**FPV racing quadcopter, 300 mm class**

**Who and why**
- Club pilots who race by live video want a complete craft that they can mend at the field. They supply their own radio transmitter.

**Business**
- 1,000 craft a year.
- Shop price about 400 US dollars; making cost at most 200.

**Performance**
- Class size: about 300 mm diagonally between rotor axes, on six-inch propellers.
- Ready to fly, with battery: at most 700 g.
- Carries an 80 g recording camera, facing forward.
- Full thrust at least 2.5 times the weight, recording camera included.
- At least 5 minutes of racing on one battery.

**Size**
- Fits a travel case of 450 x 350 x 110 mm inside, with propellers fitted and free to turn.

**Must fit what pilots own**
- Battery: three-cell lithium-polymer, 11.1 V, 1800 mAh, 35C, 105 x 34 x 21 mm, with XT60 plug (60 A) and balance plug.
- Control boards: M3 holes on a 30.5 mm square.
- Flight camera: 32 mm square board, holes on a 28 mm square.
- Video antenna: SMA thread.
- Motors: four M3 screws on a 16 x 19 mm cross. Propellers: 5 mm stud.

**Use and repair**
- Flown outdoors in dry weather, from short grass; crashes are routine.
- Survives a 2 m drop on turf with no broken frame part.
- Battery changed without tools.
- A propeller or a whole arm changed with hand tools, without soldering.

**Safety**
- Motors stop on command and on loss of radio signal.
- The pilot can cut all power by hand.
- A low battery cell is announced audibly.

**Design reasoning**

**What each rotor must lift**

At the mass limit the craft weighs 700 g plus an 80 g recorder: 0.78 x 9.81 = 7.7 N. Two and a half times that is 19.1 N, or 4.8 N a rotor. This is the flight load for motor, pad and arm. Crashes load the frame far harder, but I can't put an honest number on them, so I make broken parts quick to change and leave the drop to a test.

**A wide pattern, because a square one doesn't fit the case**

A 300 mm diagonal laid out as a square puts the axes 212 mm apart. With 152 mm propellers it sweeps 364 mm each way, and the case is 350 mm on one side. I spread the rotors 252 mm across and 164 mm along, which sweeps 404 x 317 mm. The discs then pass 50 mm from the centreline, outside decks that reach about 43 mm, so no deck lies in their wash. The price is a gap of only 12 mm between front and rear discs.

The body is two long decks. The 32 mm camera board must stand between them, so they are 35 mm apart. Boards, speed controllers and video transmitter share that bay. The battery lies on top, under a strap, where it comes off without tools.

**Arms as upright pairs of plates**

A flat arm 20 mm wide and 3 mm thick has a second moment of 20 x 3³ / 12 = 45 mm⁴. The same sheet, stood up as two plates 20 mm deep and 1.5 mm thick, has 2,000 mm⁴ before its windows are cut. I take the upright pair, and the channel between the plates also carries the motor's wires.

The arms rise 15.5 degrees. That holds the blades about 75 mm above the ground without legs; the craft rests on its screw heads.

Thrust acts 101 mm from the middle of the arm's root: 4.8 x 0.101 = 0.48 N m. The decks take this as a couple 36.5 mm apart, 13 N an arm. Tabs 0.03 mm longer than their slots carry it without play as drawn. Routed edges vary by more, so this fit still needs limits and a trial. Bending stress at the openings near the root is about 3 MPa.

**Sheet for the frame, and what the price decides**

A moulded frame would need large tools for 1,000 craft. Carbon sheet costs more, and it conducts where wires and boards lie against it. Glass-epoxy laminate (G10), routed from sheet, needs no moulds and insulates. Routing asks for inside radii of at least 0.8 mm and a relief at each tab root. All eight arm plates are alike, and so are both guard cheeks. Aluminium standoffs turned from 5 mm rod join the plates, and 8 mm cup washers spread the load of the arm and deck screws.

Two cheeks on the nose guard the front of the battery and carry the recorder on a cross standoff. Its underside is 27 mm above the deck and the battery's top 22 mm, so the pack slides out beneath it when tipped 8 degrees, with 3.3 mm to spare. At 24 mm only 0.3 mm would be left and a swollen pack would rub; forcing it out could set it alight.

**Motor and propeller**

The propeller sits directly on the motor. Ideal power for 4.8 N through a 152 mm disc is 50 W; I expect a moulded blade to need about 81 W, at 13,800 rpm. That is 81 / 1,445 rad/s = 0.056 N m.

A motor of 2,300 rpm per volt gives 0.00415 N m per amp, so 14 A less 0.5 A idle current yields the 0.056 N m. The speed needs 6.0 V and the winding drops another 1.1 V, well inside 11.1 V. Winding loss is 14² x 0.08 = 16 W. The motor is rated at 0.035 N m continuously, about 3 N of thrust, so full thrust is for bursts. Hovering with the recorder takes about 0.02 N m.

I buy wound stators, magnets and bearings. Base and bell are turned from bar: 4,000 of each a year wouldn't repay casting tools that still leave the fits to machine. Two 3 x 8 x 3 mm bearings sit 8.2 mm apart between centres. The rotor's pull passes through a clip on the shaft into the lower bearing, then the base, four screws and the pad.

Propellers are injection moulded in glass-filled nylon, one tool for each hand. Their twisted blades suit no cheaper repeat process, and pilots break many.

**Current, boards and wires**

At full voltage the propeller would draw over 20 A, so four would overload the 60 A plug. Each speed controller therefore limits its motor to 14 A. Four take at most 56 A from the battery (less while the controllers step its voltage down), under the plug's 60 A and the battery's 1.8 x 35 = 63 A.

The power board and flight controller stack on the 30.5 mm pattern, the upper one on rubber grommets. Four sleeved speed controllers lie on the lower deck, two ahead of the stack and two behind. Three phase wires run inside each arm to a keyed plug, so an arm comes away without soldering. The video transmitter's jack is nutted through a small plate between the decks, which takes the antenna's knocks. A 2 A fuse on the power board guards the thin supply wires.

**Building it and mending it**

1. Rotors are built and balanced, then joined to their bases and pads.
2. Each pad is closed between two arm plates.
3. Standoffs, boards, controllers and camera go on the lower deck.
4. Each arm hooks into that deck with its tip raised 15 degrees, then swings down and stands by itself. Its motor is plugged in.
5. The video transmitter goes in on its tail plate. The top deck, with its guard, presses over all the tabs and takes six screws.
6. Antenna, receiver, alarm, battery and, last, propellers follow.

To change an arm, the battery, the alarm (its board overlaps a deck screw) and the top deck come off first. A propeller needs one nut.

**Check against the brief**

- Class size: met, 301 mm diagonal, 152 mm propellers.
- Mass: not shown. The estimate is 600 g against 700 g, but the model draws the boards bare and enters the G10 as phenolic laminate, which is lighter. The true weights must be added up; to be weighed.
- Recorder: not met until it has a clamp, then to be tested. The guard's rear cross standoff is its place, but its clamp is still to be designed. It must suit the recorder's case, whose size the brief doesn't give, keep it from turning on the round standoff, and stay out of the battery's way below.
- Thrust: 4 x 4.8 N against 0.68 x 9.81 = 6.7 N is 2.9 times the weight. It rests on an estimated thrust; to be tested. Steady flight may miss the 2.5: recorder and battery alone put the balance (80 x 68.5 + 146 x 26.5) / 680 = 14 mm ahead of centre, which keeps the rear rotors to 3.4 N and the total just under 2.5 times. Before release the whole balance must be worked out and weight moved aft.
- Five minutes: to be tested. Four-fifths of 20 Wh allows a mean of 192 W, about half of the 400 W (4 x 14 A x 7.1 V) that the motors take at full throttle.
- Case: met, 404 x 317 x 95 mm, antenna included.
- Battery, boards, camera, antenna, motor foot and stud: met at the sizes given. The grommets need 4 mm holes, so a flight controller with 3.2 mm holes goes on without them.
- Flying from grass: met for short grass, with blades 75 mm up. Motors and boards are open, so dry weather only.
- Drop: to be tested. The lens stands 10 mm ahead of the decks and will take frontal hits, so it needs a bumper or a place further back.
- Battery, propeller and arm changes: met at the battery size given, and for a pack swollen by up to 3 mm, which still passes the guard's standoff with 0.3 mm left. How far used packs swell is to be measured. A thicker one doesn't come out without tools and must not be forced: the manual must tell pilots to take out that standoff first, by its two screws, and never to charge a swollen pack again. The arm costs six deck screws.
- Stopping: the radio switch and lost signal cut the throttles; to be tested. Pulling the battery plug cuts all power: met. But it is strapped down between the discs, so it must get a pull loop that keeps the hand clear of turning blades.
- Low cell: met, by a buzzer alarm on the balance plug, which the pilot must connect.
- Making cost: not costed; a parts and labour sum against the 200 dollars is still owed. Routed sheet, repeated plates and one long standoff in nine places serve it.

The model that follows still lacks the recorder's clamp, the shift of weight aft, the lens's protection and the plug's pull loop, which hold up its release.

Two more weak spots stay open. The motors' supply has no fuse, as is usual on such racers, because one that blew in flight would bring the craft down. A lead crushed in a crash could therefore start a fire, so the manual must tell pilots to disarm and pull the battery plug after every crash, and to replace damaged leads before flying again. The buyer must be asked whether that is enough or a main fuse is wanted. The other is that the 14 A limit is a firmware setting, which must be locked. The sleeved controllers depend on moving air during long full throttle, so their temperature must be measured on the first craft.

design.py (build123d, millimetres) builds the pieces and their assembly, and ends with product, the parts list, where each made piece names the folder of its shop programs. Its other words: bodies: what moves as one, the first standing still; joins: how the copies of a body hold; joints: a tree, each at 0 in the pose drawn; cables: drawn only; order: each copy with the way it comes from, and how far; show: about six seconds of the product at work; yearly: how many are made in a year; spec: the ratings, loads, sizes and flows of such a product; drives: what moves each axis; tools: tool points with their payload; balances: it walks, flies, swims or balances. Part 1 of 2:

FILE: design.py
"""FPV racing quadcopter, 300 mm class. The nose points to -y, the craft's left side to +x."""
from math import asin, atan2, cos, degrees, hypot, pi, radians, sin, tan

from build123d import *


# ---- Sheet and hardware
SHEET, PAD_SHEET = 1.5, 2
SLOT_PLAY = 0.2  # a slot takes sheet that is up to so much over size
TAB_GRIP = 0.03  # a tab is so much longer than its slot: it is pressed home by thumb, and has no end play
TAB_LEAD_IN, SLOT_LEAD_IN = 0.5, 0.3
CUT_R = 0.8  # least inside radius of a routed plate
M3, M3_CLEAR = 3, 3.2
BUTTON_D, BUTTON_H = 5.7, 1.65  # ISO 7380 M3
CUP_D, CUP_H, CUP_FLOOR, CUP_RECESS_D, CUP_EDGE = 8, 2.6, 1.5, 6, 0.5
STANDOFF_D, STANDOFF_EDGE = 5, 0.3
STANDOFF_THREAD, STANDOFF_DRILLED = 6.5, 9
TAPE = 1  # foam tape and the battery's grip pad

# ---- Decks
DECK_GAP = 35
LOWER_Z = CUP_FLOOR + BUTTON_H  # the craft rests on its screw heads
BAY_Z = LOWER_Z + SHEET
UPPER_Z = BAY_Z + DECK_GAP
TOP_Z = UPPER_Z + SHEET
NOSE_Y, NOSE_HALF, NOSE_NECK_Y = -121.5, 24, -92
WAIST_HALF, WAIST_Y = 23.5, 26.5
WING_EDGE, WING_OUTER, WING_INNER = 9.5, 23.5, 25.5  # along and across the arm
TAIL_NECK, TAIL_CORNER = (21, 91), (16, 97.5)
NOSE_POST_X, NOSE_POST_Y = 18, -114.5
SPARE_HOLES = [(20, -38.5, 3), (20, 57, 2), (13, 90, 3)]  # x, y, diameter
STRAP_SLOT_AT, STRAP_SLOT = (16, 47), (13, 2.5)
NOSE_TIE_X, NOSE_TIE_Y, NOSE_TIE_SLOT = 3, -116.5, (4.2, 1.8)
VENT = (12, 20)  # the window under the power board
BULKHEAD_Y, BULKHEAD_W, BULKHEAD_TAB = -100, 32, 10
BULKHEAD_WINDOW = 18
TAIL_PLATE_Y, TAIL_PLATE_W = 93, 24  # it carries the antenna's jack

# ---- Arms: s runs along the arm from its deck standoff, heights count from the lower deck
ARM_X, ARM_Y, ARM_SWEEP, ARM_RISE = 29, 62.5, 11.5, 15.5
ARM_STANDOFF_L, ARM_DEPTH = 30, 20
ARM_NIP = 0.2  # the motor pad is so much wider than the standoffs: the cross screws spring the plates on to its shoulders
ARM_GAP = ARM_STANDOFF_L + ARM_NIP
ROOT_S, FOOT_S, TIP_S = -7.5, 10.5, 112
TIP_TOP, TIP_BOTTOM, TIP_R, KNEE_Z, KNEE_R = 55, 35.5, 10, 14.7, 8
ARM_TAB = (ROOT_S, 3.5)  # one in each deck: their ends take the arm's bending and its swing
TOE_L, TOE_H, TOE_PLAY, HEEL_LAND = 3, 2.2, 0.15, 0.7  # the lower tab hooks under the deck, so that the arm stands while the top deck is off
EAR_L, EAR_H = 3.5, 8  # the inner shoulder under the top deck
ARM_TILT = 15  # degrees: with its tip raised so far, an arm hooks in and out
ARM_HOLES = [(14, 18.5), (53, 36), (98, 45.5)]
CHEVRON_BAR = [(8.6, 0.7, 0.8), (20, 3.4, 0.8), (20, 5.2, 0.8), (10.3, 5.2, 1), (8.6, 3.5, 1)]  # x, y, radius, about the middle hole
CHEVRON_TIP = [(11.7, 0, 0.8), (19, -1.9, 0.8), (19, 1.9, 0.8)]
BONE_AT, BONE_L, BONE_W, BONE_END = (30, -6), 9.4, 1.8, (4, 2.4)
MOTOR_S, PAD_TOP = 99, 52.5
PAD_BACK, PAD_SIDE, PAD_NOSE = -13.5, 12, 16.5  # from the motor's axis
PAD_TAB, PAD_TAB_AT = 5.5, 5.25
PAD_BORE = 8
ARM_TIE_AT = -14.5

# ---- Guard: y, and the height above the top deck
GUARD_GAP = 35
CHEEK_FRONT, CHEEK_REAR = -106.5, -46.5
CHEEK_BROW = [(CHEEK_FRONT, 6), (-111, 20.5), (-104, 34)]  # three-point arcs
CHEEK_CROWN = [CHEEK_BROW[-1], (-95.5, 38), (-86, 37)]
CHEEK_BACK = [CHEEK_CROWN[-1], (-62, 31), (CHEEK_REAR, 6)]
CHEEK_NOTCH_R = 2
CHEEK_WINDOWS = [  # y, height, radius
    [(-99, 10.5, 1), (-87.5, 6.5, 1), (-77.5, 10.3, 0.8), (-96.5, 24, 1), (-100, 18, 5)],
    [(-93.5, 26, 0.8), (-75, 11.5, 1), (-65.5, 15.8, 0.8), (-77, 24, 8), (-88, 28, 3)],
    [(-72, 10.3, 0.8), (-63.5, 5.5, 1), (-57, 5.5, 1), (-52.5, 9, 1), (-57, 16, 1.5)],
    [(-87.5, 2.8, 0.8), (-63.5, 2.8, 0.8), (-75, 8.8, 1)]]
CHEEK_SLOT, CHEEK_SLOT_W = [(-104.3, 21.5), (-102.7, 25.8), (-99.5, 29)], 2.4
CHEEK_TAB = (-69, -58)
CHEEK_LUG, CHEEK_LUG_DROP = (-95, -83), 9
GUARD_HOLES = [(-104.5, 16.5), (-68.5, 29.5), (sum(CHEEK_LUG) / 2, -SHEET - BUTTON_D / 2)]  # the second lets a battery swollen by 3 mm pass; the third locks the guard under the deck

# ---- Motor 2205, 2300 rpm/V: heights count from the pad
MOTOR_D = 27.5
MOTOR_CROSS = (16, 19)  # standard 22xx foot, 4 x M3
MOTOR_CROSS_TURN = 45
BASE_H, BASE_FOOT_D, BASE_D, BASE_TAPER_H = 3, 24, 27, 1.5
BASE_VENT_D, BASE_VENT_R, LEAD_NOTCH_W, LEAD_NOTCH_R = 4, 9.3, 6, 10
TUBE_D, TUBE_TOP, TUBE_BORE, TUBE_STEP_D = 9.96, 11.2, 6.8, 11.6
BEARING_BORE, BEARING_D, BEARING_W, BEARING_RACE_D, BALL_D, BALL_PITCH_D = 3, 8, 3, 4.6, 1.6, 5.6  # MR83ZZ
STATOR_D, STATOR_BORE, STATOR_Z, STATOR_H = 22, 10, 4.9, 5
TEETH, TOOTH_W, YOKE_D, SHOE, SLOT_MOUTH = 12, 1.6, 12.6, 0.7, 1.4
COIL_FROM, COIL_TO, COIL_W, COIL_OVER = 6.5, 10.1, 3.3, 1.2
AIR_GAP, MAGNETS, MAGNET_W, MAGNET_H, GLUE_LINE = 0.25, 14, 4.2, 5.5, 0.02
RING_Z, RING_TOP, RING_BORE, RING_EDGE = 3.5, 11, 25.5, 0.2
SPIGOT_H, SPIGOT_BORE, SPIGOT_PRESS = 1.2, 23, 0.04
COMB_H, POCKET_W = 1, MAGNET_W + 0.1  # teeth under the spigot space the magnets, and lead the flux ring on
POCKET_FLOOR = RING_TOP - SPIGOT_H
BEARING_SEAT_D = BEARING_D - 0.01  # a light press fit
SHIM_D, SHIM_T = 4.4, 0.4
BELL_UNDER = TUBE_TOP + SHIM_T
BELL_RIM, BELL_SHOULDER, BELL_CONE_TOP = 11.4, (11.9, 13), 13.6
BOSS_D, BOSS_TOP = 12, 17.5
WINDOWS, WINDOW_R, WINDOW_W, WINDOW_ARC = 3, 9, 4.4, 22
STUD_D, STUD_TOP, STUD_THREAD, STUD_PITCH, STUD_EDGE = 5, 33.4, 9, 0.8, 0.6  # M5 propeller stud: its full thread passes the nut's insert
SHAFT_D = BEARING_BORE - 0.01  # a slip fit: the rotor slides into its bearings with no load on their balls
SHAFT_FROM, SHAFT_TO, SHAFT_PRESS = -2.1, 16.4, 0.02  # it is pressed home on the flat floor of its bore
SHAFT_NOSE, SHAFT_DRILL, UNREAMED = 0.8, 2.8, 0.5  # its tapered nose reaches past the reamed part
END_FLOAT = 0.15  # of the rotor between its shims, so that the clip never wedges the bearings
CLIP_GROOVE_D, CLIP_D, CLIP_T, CLIP_PLAY = 2.3, 6, 0.6, 0.05  # DIN 6799
GRUB_D, GRUB_L, GRUB_Z, GRUB_TURNS = 2, 4, 14.8, (90, 270)  # two, which balance each other
LEAD_IN = 0.3
MOTOR_KV, VOLTS, MOTOR_AMPS, IDLE_AMPS = 2300, 11.1, 14, 0.5  # each speed controller limits its motor to MOTOR_AMPS

# ---- Propeller 6 x 4.5
HUB_D, HUB_H, HUB_BORE, HUB_DRAFT = 13, 7.5, 5.1, 1
GATE_R, DIMPLE_D, DIMPLE_H, DIMPLE_DRAFT = 4.5, 2.6, 0.4, 15  # the gate's stub lies in a dimple, clear of the seat; a second dimple balances it
BLADE_ROWS = [  # radius, leading edge, trailing edge, thickness
    (4.5, 4, 4, 2.4), (10, 4.9, 4.8, 2.4), (17, 6.2, 6, 2.3), (26, 7.2, 7.6, 2.1), (38, 7.7, 8.8, 1.9), (50, 7.4, 8.7, 1.7),
    (60, 6.3, 7.5, 1.5), (68, 4.8, 6.2, 1.3), (73, 2.9, 5.2, 1.1), (76, -0.3, 4.2, 1)]
BLADE_PITCH, BLADE_WASHOUT = 125, 31  # the pitch eases toward the root
BLADE_Z, BLADE_CONING, BLADE_LAND = 3.6, 3.4, 0.6
AEROFOIL = [(0.15, 0.4), (0.4, 0.82), (0.68, 1), (0.88, 0.7)]  # share of chord from the trailing edge, share of camber
WASHER_D, WASHER_TOP_D, WASHER_H, WASHER_RIM, WASHER_BORE = 13.5, 9, 1.6, 0.6, 5.2
LOCK_NUTS = {3: (5.5, 2.4, 4, 5.2), 5: (8, 4.7, 6.2, 7.5)}

# ---- Boards
STACK_PITCH, STACK_BOARD, STACK_R, BOARD_T = 30.5, 37, 2.5, 1.6  # standard 30.5 mm stack
SPACER_D, SPACER_H, THREADED_SPACER_AF, STACK_SCREW_L = 5.5, 6, 5, 25
GROMMET_D, GROMMET_NECK_D, GROMMET_LIP = 6, 4, 1.5
POWER_Z = BAY_Z + SPACER_H
GROMMET_Z = POWER_Z + BOARD_T + SPACER_H
CONTROL_Z = GROMMET_Z + GROMMET_LIP
FEED_PAD_X, FEED_PAD_Y = (3, 9), 15  # power board: pads for the speed controllers
BATTERY_PADS = [(14, -7), (14, 1)]  # plus, minus: the leads are soldered through the board, which takes their pull
AUX_PAD_X, AUX_PAD_Y = -16, (-7.5, -4.5, -1.5, 4.5, 7.5)  # 5 V, ground, battery sense, video plus, video minus
ESC_ENDS, ESC_W, ESC_T, ESC_R, ESC_X, ESC_Y = (-22, 17), 17, 1.2, 1, 9.5, 50  # supply end, motor end
ESC_PAD_X, ESC_PAD_Y, ESC_SIGNAL_Y, ESC_SOCKET_X = -19.3, 5.5, 1.2, 14.3
SLEEVE_WALL, SLEEVE_ROOM, SLEEVE_ENDS = 0.3, 2.6, (-23, 11.3)  # it stops short of the motor's socket
MR30, MR30_NOSE, MR30_GRIP_H, MR30_PIN_D, MR30_PITCH = (5, 11.5, 9), (3.6, 10.1, 6), 5.5, 2, 3.5  # MR30, three poles, upright
ESC_Z = BAY_Z + TAPE + SLEEVE_WALL
SOCKET_L, SOCKET_H, SOCKET_PITCH, SOCKET_WALL, SOCKET_DEPTH, SOCKET_KEY = 4.25, 2.9, 1, 0.5, 3, (0.8, 0.4)  # JST SH
SIGNAL_PINS, SUPPLY_PINS, VIDEO_PINS = 3, 4, 5  # a plug that carries the battery's voltage fits no other socket
PLUG_GRIP_L, PLUG_GRIP_H = 2, 2.8
SOCKET_OUT = 17  # a socket's mouth from the middle of the board
SOCKET_AT = [(-90, 6), (-90, -6), (90, 6), (90, -6), (0, -7), (180, 0)]  # side, and offset along it: four motors, receiver, supply

# ---- Bought units
CAMERA_BOARD, CAMERA_HOLES, CAMERA_HOLE_D, CAMERA_Y = 32, 28, 2.4, -113
LENS_STEPS = [(15, 3.5, 11), (12, 11, 13), (16.5, 13, 18.5)]  # diameter, from, to: holder, M12 barrel, hood
LENS_FOOT, LENS_GLASS_D = 16, 11
CAMERA_Z = BAY_Z + DECK_GAP / 2
CAMERA_BACK = (10, 10, 3.5)
VTX = (31, 21, 8)
SMA_D, SMA_L, SMA_PITCH, SMA_HEX, SMA_FLAT, SMA_PLAY = 6.35, 13, 0.706, (8, 2), 2.75, 0.1  # SMA bulkhead jack, 1/4-36, with its flat
VTX_Y = TAIL_PLATE_Y - SHEET / 2 - SMA_HEX[1] - VTX[1] / 2  # it hangs on its jack, with air all round
ANTENNA_Y, ANTENNA_L, ANTENNA_LEAN, ANTENNA_D, ANTENNA_TIP_D = 114.5, 73.5, 6, 9, 7.6
ANTENNA_RINGS, ANTENNA_RING_R = (7.5, 9.5, 11.5), 0.4  # grooves, from the tip
ANTENNA_GRIP = 5.5
BATTERY, BATTERY_R, BATTERY_Y = (34, 105, 21), 2.5, -26.5
GRIP_PAD = (30, 98)  # under the whole battery
BATTERY_TIP = 8  # degrees: tipped so far, it slides out under the guard and over the receiver
STRAP_W, STRAP_T, STRAP_Y = 20, 1.2, 5.5
BUCKLE, BUCKLE_BAR, BUCKLE_DROP = (12, 25), 2.2, 1.5
RECEIVER, RECEIVER_AT = (30, 19, 12), (-15, 46)
ALARM, ALARM_AT, ALARM_PAD_H = (32, 26, 1.6), (-11.5, 70), 3
DISPLAY, DISPLAY_X, DIGIT, DIGIT_PITCH, SEGMENT = (13, 23, 7.3), 7, (8.4, 4.4), 7.3, 0.9
BUZZER_D, BUZZER_H, BUZZER_AT, BUZZER_BACK, BUZZER_STEP = 12, 7.5, (-9.3, 6.3), 9.3, (2.5, 0.6)
HEADER_PINS, HEADER_PITCH, HEADER_X, PIN_W, PIN_L = 9, 2.54, 14.8, 0.64, 7
XT60, XT60_NOSE, XT60_GRIP_L, XT60_PIN_D, XT60_PITCH, XT60_KEY = (15.8, 15.8, 8.2), (13.4, 5.9), 8.2, 3.5, 7.2, 2.4  # XT60
XT60_CUP_D, XT60_CUP_L, LEAD_SLEEVE_L = 4, 4, 9
BALANCE_PLUG, BALANCE_PITCH, BALANCE_WIRE_D = (8, 12.3, 4.2), 2.5, 1  # JST XH, 4 pins
TIE_W, TIE_T, TIE_HEAD = 2, 0.8, (4.2, 4, 3.6)
HEAVY_D, FEED_D, PHASE_D, THIN_D = 3.5, 2, 1.6, 0.8  # 14, 18, 20 and 28 AWG; the last is the thickest that a JST SH contact takes

BOTTOM = (Align.CENTER, Align.CENTER, Align.MIN)
SIDES = (1, -1)


# ---- Sketches that several pieces share
def rounded(corners):
    """A polygon from (x, y, corner radius)."""
    with BuildSketch() as sketch:
        with BuildLine():
            FilletPolyline([c[:2] for c in corners], radius=[c[2] for c in corners], close=True)
        make_face()
    face = sketch.face()
    return face if face.normal_at().Z > 0 else -face


def turned(profile):
    """The half section of a round piece, from (radius, height)."""
    return Plane.XZ * rounded([(r, z, 0) for r, z in profile])


def tab_slot(length, sheet=SHEET):
    """The slot for a tab, along x. Its flat ends grip the tab."""
    # The cutter runs out to both sides at each end
    between = length - TAB_GRIP - 2 * CUT_R
    with BuildSketch() as sketch:
        Rectangle(between, sheet + SLOT_PLAY)
        with GridLocations(between, 0, 2, 1):
            SlotCenterToCenter(sheet, 2 * CUT_R, rotation=90)
    return sketch.face()


def reliefs(tab, level):
    """Where the cutter clears the two roots of a tab."""
    return [(tab[0] - CUT_R, level), (tab[1] + CUT_R, level)]


def middle(span):
    return sum(span) / 2


def length(span):
    return span[1] - span[0]


# ---- Places, in the order front left, front right, rear right, rear left
CORNERS = [(1, -1), (-1, -1), (-1, 1), (1, 1)]
ARM_PLAN = [Location((sx * ARM_X, sy * ARM_Y), 90 - 90 * sx + sx * sy * ARM_SWEEP) for sx, sy in CORNERS]
ARMS = [Pos(Z=BAY_Z) * arm for arm in ARM_PLAN]
MOTORS = [arm * Pos(MOTOR_S, 0, PAD_TOP) for arm in ARMS]
BLADE_TURNS, BELL_TURNS = (-92.5, -48.5, -91.5, -40.5), (35, 35, 35, 75)
TIE_SIDES = (-1, -1, 1, -1)
DECK_POSTS = [(sx * ARM_X, sy * ARM_Y) for sx, sy in CORNERS] + [(side * NOSE_POST_X, NOSE_POST_Y) for side in SIDES]
STACK_HOLES = [(sx * STACK_PITCH / 2, sy * STACK_PITCH / 2) for sx, sy in CORNERS]
MOTOR_HOLES = [(MOTOR_CROSS[k % 2] / 2 * cos(radians(MOTOR_CROSS_TURN + 90 * k)), MOTOR_CROSS[k % 2] / 2 * sin(radians(MOTOR_CROSS_TURN + 90 * k))) for k in range(4)]
BASE_VENTS = [(BASE_VENT_R * cos(radians(a)), BASE_VENT_R * sin(radians(a))) for a in (-90, 0, 90)]
ARM_SLOPE = Location(ARM_HOLES[1], ARM_RISE)
DECK_SLOTS = [  # place, length of the tab
    *((arm * Pos(middle(ARM_TAB), side * (ARM_GAP + SHEET) / 2), length(ARM_TAB)) for arm in ARM_PLAN for side in SIDES),
    *((Pos(0, y), BULKHEAD_TAB) for y in (BULKHEAD_Y, TAIL_PLATE_Y))]
SLOT_MOUTH_W = SHEET + SLOT_PLAY + 2 * SLOT_LEAD_IN
DECK_LEAD_INS = [(place, tab - 4 * CUT_R) for place, tab in DECK_SLOTS]


# ---- Frame plates
def deck_blank():
    """What both decks share: the outline, the standoffs' holes, and the slots with their lead-ins on the side of the bay."""
    def wing(arm, across):
        return tuple((arm * Pos(WING_EDGE, across)).position)[:2]

    front, rear = ARM_PLAN[0], ARM_PLAN[3]
    half = [(NOSE_HALF, NOSE_Y, 5), (NOSE_HALF, NOSE_NECK_Y, 12), (*wing(front, -WING_OUTER), 2), (*wing(front, WING_INNER), 1),
            (WAIST_HALF, -WAIST_Y, 10), (WAIST_HALF, WAIST_Y, 10), (*wing(rear, -WING_INNER), 1), (*wing(rear, WING_OUTER), 1),
            (*TAIL_NECK, 6), (*TAIL_CORNER, 3)]
    with BuildPart() as deck:
        with BuildSketch():
            add(rounded(half + [(-x, y, r) for x, y, r in reversed(half)]))
            with Locations(DECK_POSTS):
                Circle(M3_CLEAR / 2, mode=Mode.SUBTRACT)
            for place, tab in DECK_SLOTS:
                with Locations(place):
                    add(tab_slot(tab), mode=Mode.SUBTRACT)
        extrude(amount=SHEET)
        with BuildSketch(Plane.XY.offset(SHEET)):
            for place, run in DECK_LEAD_INS:
                with Locations(place):
                    SlotCenterToCenter(run, SLOT_MOUTH_W)
        extrude(amount=-2 * SLOT_LEAD_IN, taper=45, mode=Mode.SUBTRACT)
    return deck.part


def make_lower_deck():
    with BuildPart() as deck:
        add(deck_blank())
        with BuildSketch():
            with Locations(STACK_HOLES):
                Circle(M3_CLEAR / 2)
            RectangleRounded(*VENT, 3)
        extrude(amount=SHEET, mode=Mode.SUBTRACT)
    return deck.part


def make_top_deck():
    """It lies underside up."""
    with BuildPart() as deck:
        add(deck_blank())
        with BuildSketch():
            for side in SIDES:
                for tab in (CHEEK_LUG, CHEEK_TAB):
                    with Locations(Location((side * (GUARD_GAP + SHEET + SLOT_PLAY) / 2, middle(tab)), 90)):
                        add(tab_slot(length(tab)))
                for x, y, d in SPARE_HOLES:
                    with Locations((side * x, y)):
                        Circle(d / 2)
                with Locations((side * STRAP_SLOT_AT[0], STRAP_SLOT_AT[1])):
                    SlotOverall(*STRAP_SLOT, rotation=90)
                with Locations((side * NOSE_TIE_X, NOSE_TIE_Y)):
                    SlotOverall(*NOSE_TIE_SLOT)
        extrude(amount=SHEET, mode=Mode.SUBTRACT)
    return deck.part


def arm_edge(height, side):
    """Where the arm's upper (1) or lower (-1) sloping edge reaches a height."""
    s, z = ARM_HOLES[1]
    return s + (height - z - side * ARM_DEPTH / 2 / cos(radians(ARM_RISE))) / tan(radians(ARM_RISE)), height


def make_arm_plate():
    (inner, outer), toe = ARM_TAB, -SHEET - TOE_PLAY
    hook = [(inner, toe, 0), (inner - TOE_L, toe, TAB_LEAD_IN), (inner - TOE_L, toe - TOE_H, 1), (inner + TOE_L, toe - TOE_H, 2),
            (outer - TAB_LEAD_IN, -SHEET, 0), (outer, -HEEL_LAND, 0), (outer, 0, 0)]
    beam = [(FOOT_S, 0, 0), (*arm_edge(KNEE_Z, -1), KNEE_R), (*arm_edge(TIP_BOTTOM, -1), TIP_R), (TIP_S, TIP_BOTTOM, TIP_R), (TIP_S, TIP_TOP, 0),
            (*arm_edge(TIP_TOP, 1), 0), (*arm_edge(DECK_GAP, 1), TIP_R)]
    head = [(outer, DECK_GAP, 0), (outer, DECK_GAP + SHEET, TAB_LEAD_IN), (inner, DECK_GAP + SHEET, TAB_LEAD_IN), (inner, DECK_GAP, 0),
            (inner - EAR_L, DECK_GAP, 0), (inner - EAR_L, DECK_GAP - EAR_H / 2, 2), (inner, DECK_GAP - EAR_H, 2)]
    with BuildPart() as plate:
        with BuildSketch():
            add(rounded(hook + beam + head))
            with Locations(reliefs(ARM_TAB, toe)[0], reliefs(ARM_TAB, 0)[1], *reliefs(ARM_TAB, DECK_GAP)):
                Circle(CUT_R, mode=Mode.SUBTRACT)
            with Locations(ARM_HOLES):
                Circle(M3_CLEAR / 2, mode=Mode.SUBTRACT)
            with Locations([(MOTOR_S + side * PAD_TAB_AT, PAD_TOP - PAD_SHEET / 2) for side in SIDES]):
                add(tab_slot(PAD_TAB, PAD_SHEET), mode=Mode.SUBTRACT)
            with Locations(ARM_SLOPE):
                for way in SIDES:
                    add(rounded([(way * x, y, r) for x, y, r in CHEVRON_TIP]), mode=Mode.SUBTRACT)
                    for side in SIDES:
                        add(rounded([(way * x, side * y, r) for x, y, r in CHEVRON_BAR]), mode=Mode.SUBTRACT)
                    with Locations((way * BONE_AT[0], BONE_AT[1])):
                        Rectangle(BONE_L - BONE_END[1], BONE_W, mode=Mode.SUBTRACT)
                        with GridLocations(BONE_L - BONE_END[1], 0, 2, 1):
                            SlotOverall(*BONE_END, rotation=90, mode=Mode.SUBTRACT)
        extrude(amount=SHEET)
    return plate.part


def make_motor_pad():
    half = ARM_GAP / 2
    with BuildPart() as pad:
        with BuildSketch():
            with BuildLine():
                Polyline((PAD_SIDE, half), (PAD_BACK, half), (PAD_BACK, -half), (PAD_SIDE, -half))
                ThreePointArc((PAD_SIDE, -half), (PAD_NOSE, 0), (PAD_SIDE, half))
            make_face()
            with GridLocations(2 * PAD_TAB_AT, 0, 2, 1):
                RectangleRounded(PAD_TAB, ARM_GAP + 2 * SHEET, TAB_LEAD_IN)
            with GridLocations(2 * PAD_TAB_AT + PAD_TAB + 2 * CUT_R, ARM_GAP, 2, 2):
                Circle(CUT_R, mode=Mode.SUBTRACT)
            with GridLocations(0, ARM_GAP, 1, 2):  # only the outer shoulders bear, so the plates can spring between them
                SlotOverall(2 * PAD_TAB_AT - PAD_TAB, 2 * CUT_R, mode=Mode.SUBTRACT)
            Circle(PAD_BORE / 2, mode=Mode.SUBTRACT)
            with Locations(BASE_VENTS):  # air for the motor
                Circle(BASE_VENT_D / 2, mode=Mode.SUBTRACT)
            with Locations(MOTOR_HOLES):
                Circle(M3_CLEAR / 2, mode=Mode.SUBTRACT)
        extrude(amount=PAD_SHEET)
    return pad.part


def make_guard_cheek():
    with BuildPart() as cheek:
        with BuildSketch() as sketch:
            with BuildLine():
                for arc in (CHEEK_BROW, CHEEK_CROWN, CHEEK_BACK):
                    ThreePointArc(*arc)
                Polyline(CHEEK_BACK[-1], (CHEEK_REAR, 0), (CHEEK_FRONT, 0), CHEEK_BROW[0])
            make_face()
            fillet([sketch.vertices().sort_by_distance(corner)[0] for corner in (CHEEK_BROW[0], CHEEK_BACK[0])], CHEEK_NOTCH_R)
            add(rounded([(CHEEK_LUG[0], 0, 0), (CHEEK_LUG[0], -CHEEK_LUG_DROP, 4), (CHEEK_LUG[1], -CHEEK_LUG_DROP, 4), (CHEEK_LUG[1], 0, 0)]))
            with Locations((middle(CHEEK_TAB), 0)):
                RectangleRounded(length(CHEEK_TAB), 2 * SHEET, TAB_LEAD_IN)
            with Locations(*reliefs(CHEEK_LUG, 0), *reliefs(CHEEK_TAB, 0)):
                Circle(CUT_R, mode=Mode.SUBTRACT)
            for window in CHEEK_WINDOWS:
                add(rounded(window), mode=Mode.SUBTRACT)
            SlotArc(Edge.make_three_point_arc(*CHEEK_SLOT), CHEEK_SLOT_W, mode=Mode.SUBTRACT)
            with Locations(GUARD_HOLES):
                Circle(M3_CLEAR / 2, mode=Mode.SUBTRACT)
        extrude(amount=SHEET)
    return cheek.part


def cross_plate(width):
    """A plate that stands across the bay, with a tab in each deck."""
    with BuildSketch() as sketch:
        Rectangle(width, DECK_GAP)
        RectangleRounded(BULKHEAD_TAB, DECK_GAP + 2 * SHEET, TAB_LEAD_IN)
        with GridLocations(BULKHEAD_TAB + 2 * CUT_R, DECK_GAP, 2, 2):
            Circle(CUT_R, mode=Mode.SUBTRACT)
    return sketch.face()


def make_bulkhead():
    with BuildPart() as plate:
        with BuildSketch():
            add(cross_plate(BULKHEAD_W))
            RectangleRounded(BULKHEAD_WINDOW, BULKHEAD_WINDOW, 4, mode=Mode.SUBTRACT)
        extrude(amount=SHEET)
    return plate.part


def jack_section(play=0):
    """An SMA bulkhead jack, whose flat keeps it from turning."""
    with BuildSketch() as sketch:
        Circle(SMA_D / 2 + play)
        with Locations((0, SMA_FLAT + play)):
            Rectangle(SMA_D, SMA_D, align=(Align.CENTER, Align.MIN), mode=Mode.SUBTRACT)
        fillet(sketch.vertices().group_by(Axis.Y)[-1], CUT_R)
    return sketch.face()


def make_tail_plate():
    with BuildPart() as plate:
        with BuildSketch():
            add(cross_plate(TAIL_PLATE_W))
            add(jack_section(SMA_PLAY), mode=Mode.SUBTRACT)
        extrude(amount=SHEET)
    return plate.part


# ---- Turned frame pieces
def standoff(height):
    with BuildPart() as post:
        Cylinder(STANDOFF_D / 2, height, align=BOTTOM)
        chamfer(post.edges().filter_by(GeomType.CIRCLE), STANDOFF_EDGE)
        with Locations(Pos(Z=height), Rot(180, 0, 0)):
            Hole(M3 / 2, STANDOFF_THREAD)
            Hole(2.5 / 2, STANDOFF_DRILLED)
    return post.part


def make_long_standoff():
    return standoff(DECK_GAP)


def make_arm_standoff():
    return standoff(ARM_STANDOFF_L)


def make_cup_washer():
    with BuildPart() as cup:
        Cylinder(CUP_D / 2, CUP_H, align=BOTTOM)
        chamfer(cup.edges().sort_by(Axis.Z)[-1], CUP_EDGE)
        with Locations((0, 0, CUP_H)):
            CounterBoreHole(M3_CLEAR / 2, CUP_RECESS_D / 2, CUP_H - CUP_FLOOR)
    return cup.part


# ---- Motor
def make_motor_base():
    seat, bore, tube = BEARING_SEAT_D / 2, TUBE_BORE / 2, TUBE_D / 2
    with BuildPart() as base:
        revolve(turned([
            (seat + LEAD_IN, 0), (BASE_FOOT_D / 2, 0), (BASE_D / 2, BASE_TAPER_H), (BASE_D / 2, BASE_H), (TUBE_STEP_D / 2, BASE_H),
            (TUBE_STEP_D / 2, STATOR_Z), (tube, STATOR_Z), (tube, TUBE_TOP - LEAD_IN), (tube - LEAD_IN, TUBE_TOP), (seat + LEAD_IN, TUBE_TOP),
            (seat, TUBE_TOP - LEAD_IN), (seat, TUBE_TOP - BEARING_W), (bore, TUBE_TOP - BEARING_W), (bore, BEARING_W), (seat, BEARING_W),
            (seat, LEAD_IN)]), Axis.Z)
        with BuildSketch():
            with Locations(MOTOR_HOLES):
                Circle(M3 / 2)
            with Locations(BASE_VENTS):
                Circle(BASE_VENT_D / 2)
            SlotCenterPoint((-BASE_D / 2, 0), (-LEAD_NOTCH_R, 0), LEAD_NOTCH_W)
        extrude(amount=BASE_H, mode=Mode.SUBTRACT)
    return base.part


def make_stator_core():
    with BuildPart() as core:
        with BuildSketch():
            Circle(STATOR_D / 2)
            Circle(STATOR_D / 2 - SHOE, mode=Mode.SUBTRACT)
            with PolarLocations(STATOR_D / 2, TEETH, start_angle=180 / TEETH):
                Rectangle(4 * SHOE, SLOT_MOUTH, mode=Mode.SUBTRACT)
            with PolarLocations(0, TEETH):
                Rectangle((STATOR_D - SHOE) / 2, TOOTH_W, align=(Align.MIN, Align.CENTER))
            Circle(YOKE_D / 2)
            Circle(STATOR_BORE / 2, mode=Mode.SUBTRACT)
        extrude(amount=STATOR_H)
    return core.part


def make_stator_winding():
    """Twelve coils round the teeth, and the ring of their links under the yoke."""
    with BuildPart() as coil:
        with BuildSketch(Plane.YZ.offset(COIL_FROM)):
            with Locations((0, STATOR_H / 2)):
                RectangleRounded(COIL_W, STATOR_H + 2 * COIL_OVER, 1.3)
                Rectangle(TOOTH_W, STATOR_H, mode=Mode.SUBTRACT)
        extrude(amount=COIL_TO - COIL_FROM)
    with BuildPart() as winding:
        with BuildSketch(Plane.XY.offset(-COIL_OVER + 0.2)):
            Circle(COIL_FROM + 0.6)
            Circle(COIL_FROM - 0.4, mode=Mode.SUBTRACT)
        extrude(amount=0.8)
        with PolarLocations(0, TEETH):
            add(coil.part)
    return winding.part


def bell_windows():
    with BuildSketch() as sketch:
        with PolarLocations(0, WINDOWS):
            SlotArc(Edge.make_circle(WINDOW_R, start_angle=-WINDOW_ARC / 2, end_angle=WINDOW_ARC / 2), WINDOW_W)
    return sketch.sketch


def make_motor_bell():
    spigot, low, socket = (RING_BORE + SPIGOT_PRESS) / 2, POCKET_FLOOR - COMB_H, (SHAFT_D - SHAFT_PRESS) / 2
    with BuildPart() as bell:
        revolve(turned([
            (0, SHAFT_TO), (SHAFT_DRILL / 2, SHAFT_TO), (SHAFT_DRILL / 2, SHAFT_TO - UNREAMED), (socket, SHAFT_TO - UNREAMED),
            (socket, BELL_UNDER + LEAD_IN), (socket + LEAD_IN, BELL_UNDER), (SPIGOT_BORE / 2, BELL_UNDER), (SPIGOT_BORE / 2, low),
            (spigot - LEAD_IN, low), (spigot, POCKET_FLOOR), (spigot, RING_TOP), (MOTOR_D / 2, RING_TOP), (MOTOR_D / 2, BELL_RIM), BELL_SHOULDER,
            (BOSS_D / 2, BELL_CONE_TOP), (BOSS_D / 2, BOSS_TOP), (STUD_D / 2, BOSS_TOP), (STUD_D / 2, STUD_TOP - STUD_EDGE),
            (STUD_D / 2 - STUD_EDGE, STUD_TOP), (0, STUD_TOP)]), Axis.Z)
        extrude(Pos(Z=BELL_UNDER) * bell_windows(), BELL_CONE_TOP - BELL_UNDER, mode=Mode.SUBTRACT)
        with BuildSketch(Plane.XY.offset(low)):
            with PolarLocations(RING_BORE / 2, MAGNETS):
                Rectangle(POCKET_W, POCKET_W)
        extrude(amount=COMB_H, mode=Mode.SUBTRACT)
        with Locations([Rot(Z=turn) * Pos(BOSS_D / 2, 0, GRUB_Z) * Rot(Y=90) for turn in GRUB_TURNS]):
            Hole(GRUB_D / 2, BOSS_D / 2 - 0.5)
    return bell.part


def make_flux_ring():
    with BuildPart() as ring:
        with BuildSketch():
            Circle(MOTOR_D / 2)
            Circle(RING_BORE / 2, mode=Mode.SUBTRACT)
        extrude(amount=RING_TOP - RING_Z)
        chamfer(ring.edges().filter_by(GeomType.CIRCLE).group_by(Axis.Z)[0], RING_EDGE)
    return ring.part


def make_magnet():
    with BuildPart() as magnet:
        with BuildSketch():
            Circle(RING_BORE / 2 - GLUE_LINE)
            Circle(STATOR_D / 2 + AIR_GAP, mode=Mode.SUBTRACT)
            Rectangle(RING_BORE, MAGNET_W, align=(Align.MIN, Align.CENTER), mode=Mode.INTERSECT)
        extrude(amount=MAGNET_H)
    return magnet.part


CLIP_Z = -END_FLOAT - SHIM_T - CLIP_T


def make_motor_shaft():
    r = SHAFT_D / 2
    with BuildPart() as shaft:
        revolve(turned([(0, SHAFT_FROM), (r - LEAD_IN, SHAFT_FROM), (r, SHAFT_FROM + LEAD_IN), (r, SHAFT_TO - SHAFT_NOSE), (r - LEAD_IN, SHAFT_TO), (0, SHAFT_TO)]), Axis.Z)
        with BuildSketch(Plane.XY.offset(CLIP_Z)):
            Circle(BEARING_BORE)
            Circle(CLIP_GROOVE_D / 2, mode=Mode.SUBTRACT)
        extrude(amount=CLIP_T + CLIP_PLAY, mode=Mode.SUBTRACT)
    return shaft.part


def ring(bore, outside, height):
    with BuildPart() as part:
        Cylinder(outside / 2, height, align=BOTTOM)
        Hole(bore / 2)
    return part.part


def make_bearing_inner():
    with BuildPart() as inner:
        add(ring(BEARING_BORE, BEARING_RACE_D, BEARING_W))
        with Locations((0, 0, BEARING_W / 2)):
            Torus(BALL_PITCH_D / 2, BALL_D / 2 + 0.02, mode=Mode.SUBTRACT)
    return inner.part


def make_bearing_outer():
    """The outer ring with its balls and its two shields."""
    with BuildPart() as outer:
        add(ring(BEARING_RACE_D + 0.1, BEARING_D, BEARING_W))
        with Locations((0, 0, BEARING_W / 2)):
            Torus(BALL_PITCH_D / 2, BALL_D / 2)
        with Locations(Pos(Z=BEARING_W), Rot(180, 0, 0)):
            Hole(TUBE_BORE / 2, 0.2)
    return outer.part


def make_shim():
    return ring(BEARING_BORE + 0.05, SHIM_D, SHIM_T)


def make_e_clip():
    with BuildPart() as clip:
        with BuildSketch():
            Circle(CLIP_D / 2)
            Circle(CLIP_GROOVE_D / 2, mode=Mode.SUBTRACT)
            add(rounded([(0, -0.97, 0), (1, -0.97, 0), (3, -1.9, 0), (3, 1.9, 0), (1, 0.97, 0), (0, 0.97, 0)]), mode=Mode.SUBTRACT)
        extrude(amount=CLIP_T)
    return clip.part


# ---- Propellers
def blade_face(radius, across):
    """The height of a blade's flat pressure face."""
    return BLADE_Z + BLADE_CONING * (radius / BLADE_ROWS[-1][0]) ** 2 + across * BLADE_PITCH / (2 * pi * hypot(radius, BLADE_WASHOUT))


def blade_section(radius, lead, trail, thick):
    def point(across, above):
        return across, blade_face(radius, across) + above

    back = [point(-trail + share * (lead + trail), BLADE_LAND + camber * (thick - BLADE_LAND)) for share, camber in AEROFOIL]
    with BuildSketch(Plane.YZ.offset(radius)) as section:
        with BuildLine():
            Polyline(point(-trail, BLADE_LAND), point(-trail, 0), point(lead, 0), point(lead, BLADE_LAND))
            Spline(point(-trail, BLADE_LAND), *back, point(lead, BLADE_LAND))
        make_face()
    return section.sketch


def make_propeller_ccw():
    waist, lean = HUB_H / 2, HUB_H / 2 * tan(radians(HUB_DRAFT))
    with BuildPart() as blade:
        loft([blade_section(*row) for row in BLADE_ROWS])
    with BuildPart() as propeller:
        revolve(turned([(HUB_BORE / 2, 0), (HUB_D / 2 - lean, 0), (HUB_D / 2, waist), (HUB_D / 2 - lean, HUB_H), (HUB_BORE / 2, HUB_H)]), Axis.Z)
        with PolarLocations(0, 2):
            add(blade.part)
        with BuildSketch():
            with PolarLocations(GATE_R, 2, start_angle=90):
                Circle(DIMPLE_D / 2)
        extrude(amount=DIMPLE_H, taper=DIMPLE_DRAFT, mode=Mode.SUBTRACT)
    return propeller.part


def make_propeller_cw():
    with BuildPart() as propeller:
        add(make_propeller_ccw())
        mirror(about=Plane.XZ, mode=Mode.REPLACE)
    return propeller.part


def make_propeller_washer():
    with BuildPart() as washer:
        revolve(turned([(WASHER_BORE / 2, 0), (WASHER_D / 2, 0), (WASHER_D / 2, WASHER_RIM), (WASHER_TOP_D / 2, WASHER_H), (WASHER_BORE / 2, WASHER_H)]), Axis.Z)
    return washer.part


# ---- Standard fasteners
def hexagon(across_flats):
    with BuildSketch() as sketch:
        RegularPolygon(across_flats / 2, 6, major_radius=False)
    return sketch.face()


def button_screw(shank):
    with BuildPart() as screw:
        with BuildSketch(Plane.XZ):
            with BuildLine():
                Polyline((1.3, BUTTON_H), (0, BUTTON_H), (0, -shank), (M3 / 2 - 0.35, -shank), (M3 / 2, 0.35 - shank), (M3 / 2, 0), (BUTTON_D / 2, 0), (BUTTON_D / 2, 0.25))
                RadiusArc((BUTTON_D / 2, 0.25), (1.3, BUTTON_H), -3)
            make_face()
        revolve(axis=Axis.Z)
        extrude(Pos(Z=BUTTON_H) * hexagon(2), -1, mode=Mode.SUBTRACT)
    return screw.part


def make_frame_screw():
    return button_screw(8)


def make_guard_screw():
    return button_screw(6)


def make_motor_screw():
    return button_screw(PAD_SHEET + BASE_H)


def make_grub_screw():
    with BuildPart() as screw:
        Cylinder(GRUB_D / 2, GRUB_L, align=(Align.CENTER, Align.CENTER, Align.MAX))
        chamfer(screw.edges().sort_by(Axis.Z)[0], 0.25)
        extrude(hexagon(0.9), -1.5, mode=Mode.SUBTRACT)
    return screw.part


def lock_nut(d):
    flats, hex_h, height, collar = LOCK_NUTS[d]
    corner, edge = 0.59 * flats, flats / 16
    with BuildPart() as nut:
        extrude(hexagon(flats), hex_h)
        revolve(turned([(0, 0), (flats / 2, 0), (corner, edge), (corner, hex_h - edge), (flats / 2, hex_h), (0, hex_h)]), Axis.Z, mode=Mode.INTERSECT)
        Cylinder(collar / 2, height, align=BOTTOM)
        fillet(nut.edges().sort_by(Axis.Z)[-1], 1.4 * edge)
        Hole(d / 2)
    return nut.part


def make_propeller_nut():
    return lock_nut(STUD_D)


def make_stack_screw():
    return button_screw(STACK_SCREW_L)


def make_stack_nut():
    return lock_nut(M3)


def make_spacer():
    return ring(M3_CLEAR, SPACER_D, SPACER_H)


def make_threaded_spacer():
    """Screwed down on the power board, which it clamps; the flight controller's grommets stand on it."""
    with BuildPart() as spacer:
        extrude(hexagon(THREADED_SPACER_AF), SPACER_H)
        Hole(M3 / 2)
    return spacer.part


def make_grommet():
    with BuildPart() as grommet:
        add(ring(M3, GROMMET_D, BOARD_T + 2 * GROMMET_LIP))
        with Locations((0, 0, GROMMET_LIP)):
            add(ring(GROMMET_NECK_D, 2 * GROMMET_D, BOARD_T), mode=Mode.SUBTRACT)
    return grommet.part


# ---- Boards and their fittings
def stack_board(hole):
    with BuildPart() as board:
        with BuildSketch():
            RectangleRounded(STACK_BOARD, STACK_BOARD, STACK_R)
            with Locations(STACK_HOLES):
                Circle(hole / 2, mode=Mode.SUBTRACT)
        extrude(amount=BOARD_T)
    return board.part


def make_power_board():
    return stack_board(M3_CLEAR)


def make_flight_controller():
    return stack_board(GROMMET_NECK_D)


def slab(width, depth, height, radius):
    """A pad or a case with round upright edges."""
    with BuildPart() as part:
        with BuildSketch():
            RectangleRounded(width, depth, radius)
        extrude(amount=height)
    return part.part


def make_speed_controller():
    with BuildPart() as board:
        with Locations((middle(ESC_ENDS), 0)):
            add(slab(length(ESC_ENDS), ESC_W, ESC_T, ESC_R))
    return board.part


def make_sleeve():
    half, top = ESC_W / 2, ESC_T + SLEEVE_ROOM
    room = rounded([(-half, 0, 0), (half, 0, 0), (half, ESC_T, 0), (half - 1, top, 1.2), (1 - half, top, 1.2), (-half, ESC_T, 0)])
    with BuildPart() as sleeve:
        with BuildSketch(Plane.YZ.offset(SLEEVE_ENDS[0])):
            offset(room, SLEEVE_WALL)
            add(room, mode=Mode.SUBTRACT)
        extrude(amount=length(SLEEVE_ENDS))
    return sleeve.part


def make_tape_pad():
    return slab(28, 15, TAPE, 1)


def sh_nose(pins):
    """The part of a JST SH plug that lies in its socket, whose mouth is at x = 0 and faces +x. The groove in its roof keys it."""
    height = SOCKET_H - 2 * SOCKET_WALL
    with BuildPart() as nose:
        Box(SOCKET_DEPTH, (pins + 1) * SOCKET_PITCH, height, align=(Align.MAX, Align.CENTER, Align.CENTER))
        with Locations((0, 0, height / 2)):
            Box(SOCKET_DEPTH, *SOCKET_KEY, align=(Align.MAX, Align.CENTER, Align.MAX), mode=Mode.SUBTRACT)
    return nose.part


def sh_socket(pins):
    with BuildPart() as socket:
        Box(SOCKET_L, (pins + 1) * SOCKET_PITCH + 2 * SOCKET_WALL, SOCKET_H, align=(Align.MAX, Align.CENTER, Align.CENTER))
        add(sh_nose(pins), mode=Mode.SUBTRACT)
    return socket.part


def sh_plug(pins):
    with BuildPart() as plug:
        add(sh_nose(pins))
        Box(PLUG_GRIP_L, (pins + 1) * SOCKET_PITCH + 2 * SOCKET_WALL, PLUG_GRIP_H, align=(Align.MIN, Align.CENTER, Align.CENTER))
    return plug.part


def make_socket():
    return sh_socket(SIGNAL_PINS)


def make_plug():
    return sh_plug(SIGNAL_PINS)


def make_supply_socket():
    return sh_socket(SUPPLY_PINS)


def make_supply_plug():
    return sh_plug(SUPPLY_PINS)


def make_camera_plug():
    return sh_plug(SIGNAL_PINS)


def make_receiver_plug():
    return sh_plug(SIGNAL_PINS)


def make_transmitter_plug():
    return sh_plug(VIDEO_PINS)


def mr30_section(size, play=0):
    """The keyed outline of an MR30 connector: one end is round."""
    x, y = size[0] / 2 + play, size[1] / 2 + play
    return rounded([(x, -y, 0.4), (x, y, 0.9 * x), (-x, y, 0.9 * x), (-x, -y, 0.4)])


MR30_FLOOR = MR30[2] - MR30_NOSE[2]


def make_motor_socket():
    with BuildPart() as socket:
        extrude(mr30_section(MR30), MR30[2])
        extrude(Pos(Z=MR30_FLOOR) * mr30_section(MR30_NOSE, 0.05), MR30_NOSE[2], mode=Mode.SUBTRACT)
        with Locations((0, 0, MR30_FLOOR)), GridLocations(0, MR30_PITCH, 1, 3):
            Cylinder(MR30_PIN_D / 2, MR30_NOSE[2] - 1, align=BOTTOM)
    return socket.part


def make_motor_plug():
    with BuildPart() as plug:
        extrude(Pos(Z=MR30_FLOOR) * mr30_section(MR30_NOSE), MR30_NOSE[2])
        chamfer(plug.edges().group_by(Axis.Z)[0], LEAD_IN)
        extrude(Pos(Z=MR30[2]) * mr30_section(MR30), MR30_GRIP_H)
        with Locations((0, 0, MR30_FLOOR)), GridLocations(0, MR30_PITCH, 1, 3):
            Cylinder(MR30_PIN_D / 2, MR30_NOSE[2], align=BOTTOM, mode=Mode.SUBTRACT)
    return plug.part


# ---- Camera, radio gear and battery
CAMERA_PORT = Plane((0, 0, -BOARD_T - CAMERA_BACK[2]), (0, 0, -1), (0, 1, 0)).location  # each unit's socket
VTX_PORT = Location((0, -VTX[1] / 2, 0), -90)
RECEIVER_PORT = Pos(RECEIVER[0] / 2, 0, RECEIVER[2] / 2)


def make_camera_board():
    with BuildPart() as board:
        with BuildSketch():
            Rectangle(CAMERA_BOARD, CAMERA_BOARD)
            with GridLocations(CAMERA_HOLES, CAMERA_HOLES, 2, 2):
                Circle(CAMERA_HOLE_D / 2, mode=Mode.SUBTRACT)
        extrude(amount=-BOARD_T)
        with Locations((0, 0, -BOARD_T)):
            Box(*CAMERA_BACK, align=(Align.CENTER, Align.CENTER, Align.MAX))
        with Locations(CAMERA_PORT):
            add(sh_nose(SIGNAL_PINS), mode=Mode.SUBTRACT)
    return board.part


def make_camera_lens():
    with BuildPart() as lens:
        add(slab(LENS_FOOT, LENS_FOOT, LENS_STEPS[0][1], 1))
        for d, start, end in LENS_STEPS:
            with Locations((0, 0, start)):
                Cylinder(d / 2, end - start, align=BOTTOM)
        chamfer(lens.edges().sort_by(Axis.Z)[-1], 0.5)
        with Locations((0, 0, LENS_STEPS[-1][2])):
            CounterSinkHole(LENS_GLASS_D / 2, LENS_GLASS_D / 2 + 1.5, 1.8, 90)
    return lens.part


def make_video_transmitter():
    """About the axis of its jack."""
    back = Plane((0, VTX[1] / 2, 0), (-1, 0, 0), (0, 1, 0))
    with BuildPart() as unit:
        with Locations((0, 0, -VTX[2] / 2)):
            add(slab(*VTX, 1))
        extrude(back * hexagon(SMA_HEX[0]), SMA_HEX[1])
        extrude(back * jack_section(), SMA_L)
        with Locations(VTX_PORT):
            add(sh_nose(VIDEO_PINS), mode=Mode.SUBTRACT)
    return unit.part


def make_jack_nut():
    with BuildPart() as nut:
        extrude(hexagon(SMA_HEX[0]), SMA_HEX[1])
        Hole(SMA_D / 2)
    return nut.part


ANTENNA_MOUTH = VTX_Y + VTX[1] / 2 + SMA_L - ANTENNA_GRIP - ANTENNA_Y

def make_antenna():
    """About its elbow."""
    # The elbow's friction hinge is drawn solid
    with BuildPart() as antenna:
        with Locations(Rot(X=90)):
            Cylinder(ANTENNA_D / 2, -ANTENNA_MOUTH, align=BOTTOM)
        Sphere(ANTENNA_D / 2 + 0.3)
        with Locations(Rot(X=-ANTENNA_LEAN)):
            Cone(ANTENNA_D / 2, ANTENNA_TIP_D / 2, ANTENNA_L, align=BOTTOM)
        fillet(antenna.edges().sort_by(Axis.Z)[-1], ANTENNA_TIP_D / 2 - 0.5)
        for down in ANTENNA_RINGS:
            with Locations(Rot(X=-ANTENNA_LEAN) * Pos(Z=ANTENNA_L - down)):
                Torus((ANTENNA_TIP_D + (ANTENNA_D - ANTENNA_TIP_D) * down / ANTENNA_L) / 2, ANTENNA_RING_R, mode=Mode.SUBTRACT)
        with Locations(Pos(Y=ANTENNA_MOUTH) * Rot(X=90)):
            Hole(SMA_D / 2, ANTENNA_GRIP)
    return antenna.part


def make_receiver():
    with BuildPart() as receiver:
        Box(*RECEIVER, align=BOTTOM)
        fillet(receiver.edges().filter_by(Axis.Z) + receiver.edges().group_by(Axis.Z)[-1], 1.5)
        with Locations(RECEIVER_PORT):
            add(sh_nose(SIGNAL_PINS), mode=Mode.SUBTRACT)
    return receiver.part


def make_alarm_pad():
    return slab(ALARM[0] - 4, ALARM[1] - 2, ALARM_PAD_H, 1)


def make_alarm_board():
    return slab(*ALARM, 1)


def make_alarm_display():
    with BuildPart() as display:
        Box(*DISPLAY, align=BOTTOM)
        with BuildSketch(Plane.XY.offset(DISPLAY[2])):
            with GridLocations(0, DIGIT_PITCH, 1, 3):
                with GridLocations(DIGIT[0] / 2, 0, 3, 1):
                    Rectangle(SEGMENT, DIGIT[1] - 1.4 * SEGMENT)
                with GridLocations(DIGIT[0] / 2, DIGIT[1], 2, 2):
                    Rectangle(DIGIT[0] / 2 - SEGMENT, SEGMENT)
        extrude(amount=-0.3, mode=Mode.SUBTRACT)
    return display.part


def make_alarm_buzzer():
    """In its flat-topped sound box, which is stepped toward the display."""
    with BuildPart() as buzzer:
        with BuildSketch():
            Circle(BUZZER_D / 2)
            Rectangle(BUZZER_BACK, BUZZER_D, align=(Align.MIN, Align.CENTER))
        extrude(amount=BUZZER_H)
        with Locations((BUZZER_BACK, 0, BUZZER_H)):
            Box(BUZZER_STEP[0], BUZZER_D, BUZZER_STEP[1], align=(Align.MAX, Align.CENTER, Align.MAX), mode=Mode.SUBTRACT)
        with Locations(Pos(-BUZZER_D / 2, 0, BUZZER_H / 2) * Rot(Y=-90)):
            Hole(1.5, 2)
    return buzzer.part


def make_alarm_header():
    with BuildPart() as header:
        Box(HEADER_PITCH - 0.2, HEADER_PINS * HEADER_PITCH, 1.6, align=BOTTOM)
        with Locations((0, 0, 0.8)), GridLocations(0, HEADER_PITCH, 1, HEADER_PINS):
            Box(PIN_L + HEADER_PITCH / 2, PIN_W, PIN_W, align=(Align.MIN, Align.CENTER, Align.CENTER))
    return header.part


def make_battery():
    with BuildPart() as battery:
        Box(*BATTERY, align=BOTTOM)
        fillet(battery.edges(), BATTERY_R)
    return battery.part


def make_grip_pad():
    return slab(*GRIP_PAD, TAPE, 2)


BATTERY_TOP = TOP_Z + TAPE + BATTERY[2]


def strap_flank():
    """Where the strap leaves the battery's left shoulder, and its lean from there down to the deck's edge."""
    shoulder = (BATTERY[0] / 2 - BATTERY_R, BATTERY_TOP - BATTERY_R)
    run, fall = WAIST_HALF - shoulder[0], shoulder[1] - TOP_Z
    lean = -degrees(asin(BATTERY_R / hypot(run, fall)) + atan2(fall, run))
    return shoulder[0] - BATTERY_R * sin(radians(lean)), shoulder[1] + BATTERY_R * cos(radians(lean)), lean


def make_battery_strap():
    """Round the battery and the deck's waist, doubled on top."""
    x, z, _ = strap_flank()
    corner = x + (BATTERY_TOP - z) * (WAIST_HALF - x) / (TOP_Z - z)
    half = [(WAIST_HALF, UPPER_Z, 0), (WAIST_HALF, TOP_Z, 0), (corner, BATTERY_TOP, BATTERY_R)]
    inside = rounded(half + [(-x, z, r) for x, z, r in reversed(half)])
    with BuildPart() as strap:
        with BuildSketch(Plane.XZ):
            offset(inside, STRAP_T)
            with Locations((0, BATTERY_TOP + STRAP_T)):
                RectangleRounded(BATTERY[0] - 2 * BATTERY_R, 2.5 * STRAP_T, 1.2)
            add(inside, mode=Mode.SUBTRACT)
        extrude(amount=STRAP_W / 2, both=True)
    return strap.part


def make_strap_buckle():
    with BuildPart() as buckle:
        with BuildSketch():
            RectangleRounded(*BUCKLE, 1.5 * BUCKLE_BAR)
            with GridLocations((BUCKLE[0] - BUCKLE_BAR) / 2, 0, 2, 1):
                RectangleRounded((BUCKLE[0] - 3 * BUCKLE_BAR) / 2, BUCKLE[1] - 2 * BUCKLE_BAR, BUCKLE_BAR / 2, mode=Mode.SUBTRACT)
        extrude(amount=BUCKLE_BAR)
        fillet(buckle.edges().group_by(Axis.Z)[-1], 0.4 * BUCKLE_BAR)
    return buckle.part


def xt60_section(width, height):
    """The keyed outline of an XT60 plug: two corners of the minus side are cut off."""
    y, z, key = width / 2, height / 2, XT60_KEY * height / XT60[2]
    return Plane.YZ * rounded([(y, -z, 0.5), (y, z, 0.5), (key - y, z, 0), (-y, z - key, 0), (-y, key - z, 0), (key - y, -z, 0)])


def xt60_cups():
    with BuildSketch(Plane.YZ) as cups:
        with GridLocations(XT60_PITCH, 0, 2, 1):
            Circle(XT60_CUP_D / 2)
    return cups.sketch


def make_red_lead_sleeve():
    return ring(XT60_CUP_D, XT60_CUP_D + 2 * SLEEVE_WALL, LEAD_SLEEVE_L)


def make_black_lead_sleeve():
    return make_red_lead_sleeve()


def make_battery_plug():
    with BuildPart() as plug:
        extrude(xt60_section(*XT60[1:]), XT60_GRIP_L)
        extrude(xt60_cups(), -XT60_CUP_L)
        extrude(xt60_section(*XT60_NOSE), XT60[0])
        with Locations(Plane.YZ.offset(XT60[0]).location), GridLocations(XT60_PITCH, 0, 2, 1):
            Hole(XT60_PIN_D / 2, XT60[0] - XT60_GRIP_L)
        with Locations([(XT60_GRIP_L / 2, 0, side * XT60[2] / 2) for side in SIDES]):
            Box(4.5, 9, 0.8, mode=Mode.SUBTRACT)
    return plug.part


def make_harness_plug():
    with BuildPart() as plug:
        extrude(xt60_section(*XT60[1:]), XT60[0])
        extrude(xt60_cups(), -XT60_CUP_L)
        extrude(Pos(XT60_GRIP_L) * xt60_section(XT60_NOSE[0] + 0.2, XT60_NOSE[1] + 0.2), XT60[0], mode=Mode.SUBTRACT)
        with BuildSketch(Plane.YZ.offset(XT60_GRIP_L)):
            with GridLocations(XT60_PITCH, 0, 2, 1):
                Circle(XT60_PIN_D / 2)
        extrude(amount=6.5)
    return plug.part


def make_balance_plug():
    with BuildPart() as plug:
        Box(*BALANCE_PLUG, align=(Align.MIN, Align.CENTER, Align.CENTER))
        with Locations((BALANCE_PLUG[0] / 2, 0, BALANCE_PLUG[2] / 2)), GridLocations(0, 3 * BALANCE_PITCH, 1, 2):
            Box(5, 0.8, 1.4)
        with Locations(Plane.YZ.offset(BALANCE_PLUG[0]).location), GridLocations(BALANCE_PITCH, 0, 4, 1):
            Box(1, 1, 8, mode=Mode.SUBTRACT)
    return plug.part


# ---- Cable ties, each drawn round what it holds
def cable_tie(corners, head):
    """corners: the room inside the loop; head: the place of the lock, which stands along +x from it."""
    room = rounded(corners)
    with BuildPart() as tie:
        with BuildSketch():
            offset(room, TIE_T)
            add(room, mode=Mode.SUBTRACT)
        extrude(amount=TIE_W / 2, both=True)
        with Locations(head * Pos(TIE_T / 2)):
            Box(*TIE_HEAD, align=(Align.MIN, Align.CENTER, Align.CENTER))
    return tie.part


def make_camera_tie():
    """About a nose standoff, through the corner hole of the camera's board."""
    r, back = STANDOFF_D / 2, CAMERA_Y + BOARD_T - NOSE_POST_Y
    hole = CAMERA_HOLES / 2 + TIE_T / 2 - NOSE_POST_X
    return cable_tie([(hole, -r, r), (r, -r, r - 0.1), (r, back, r - 0.1), (hole, back, 0)], Pos(0.1, back - 2.4) * Rot(Z=60) * Pos(2.4))


def make_arm_tie():
    """Through an arm plate's window and over its upper edge, round the three phase wires."""
    low, high, inner = CHEVRON_BAR[2][1], ARM_DEPTH / 2, -SHEET - PHASE_D - 0.1
    return cable_tie([(inner, low, 0.7), (0, low, 0), (0, high, 0), (inner, high, 0.7)], Location((inner / 2, high), 90))


def make_nose_tie():
    reach = NOSE_TIE_Y - NOSE_TIE_SLOT[1] / 2 - NOSE_Y
    return cable_tie([(0, 0, 0), (reach, 0, 0), (reach, SHEET, 0), (0, SHEET, 0)], Location((reach / 2, 0), -90))


# ---- Where the copies stand
def arm_face(arm, side, hole, out=0):
    """On the outer face of an arm plate, with z pointing away from it."""
    return arm * Pos(hole[0], side * (ARM_GAP / 2 + SHEET + out), hole[1]) * Rot(X=-90 * side)


def facing(place, heading):
    return Location((place.position.X, place.position.Y, place.position.Z), heading)


def aimed(at, along, flat):
    return Plane(at, along, Vector(along).cross(Vector(flat)).cross(Vector(along))).location


UPRIGHT = Rot(X=90)
BELLS = [facing(motor, turn) for motor, turn in zip(MOTORS, BELL_TURNS)]
HUBS = [facing(motor, turn) * Pos(Z=BOSS_TOP) for motor, turn in zip(MOTORS, BLADE_TURNS)]
ARM_SEATS = [arm_face(arm, side, hole) for arm in ARMS for side in SIDES for hole in ARM_HOLES]
DECK_SEATS = [Pos(x, y, LOWER_Z) * Rot(X=180) for x, y in DECK_POSTS] + [Pos(x, y, TOP_Z) for x, y in DECK_POSTS]
GUARD_SEATS = [Pos(side * (GUARD_GAP / 2 + SHEET), y, TOP_Z + z) * Rot(Y=90 * side) for side in SIDES for y, z in GUARD_HOLES]
ARM_TIES = [arm * Pos(0, side * (ARM_GAP / 2 + SHEET), 0) * UPRIGHT * ARM_SLOPE * Pos(ARM_TIE_AT) * Rot(Y=90 * side) for arm, side in zip(ARMS, TIE_SIDES)]
CAMERA_TIES = [Pos(side * NOSE_POST_X, NOSE_POST_Y, CAMERA_Z + level * CAMERA_HOLES / 2) * Rot(Y=90 - 90 * side) for side in SIDES for level in SIDES]
ESCS = [Location((sx * ESC_X, sy * ESC_Y, ESC_Z), 90 * sy) for sx, sy in CORNERS]
MOTOR_SOCKETS = [esc * Pos(ESC_SOCKET_X, 0, ESC_T) for esc in ESCS]
*SOCKETS, SUPPLY_SOCKET = [Rot(Z=turn) * Pos(SOCKET_OUT, along, CONTROL_Z + BOARD_T + SOCKET_H / 2) for turn, along in SOCKET_AT]
CAMERA = Pos(0, CAMERA_Y, CAMERA_Z) * UPRIGHT
ALARM_TOP = Pos(*ALARM_AT, TOP_Z + ALARM_PAD_H + ALARM[2])
FLANK_X, FLANK_Z, FLANK_LEAN = strap_flank()
BUCKLE_AT = Pos(FLANK_X, STRAP_Y, FLANK_Z) * Rot(Y=-FLANK_LEAN) * Pos(BUCKLE_DROP, 0, STRAP_T)
TRANSMITTER = Pos(0, VTX_Y, CAMERA_Z)
RECEIVER_SEAT = Pos(*RECEIVER_AT, TOP_Z + TAPE)
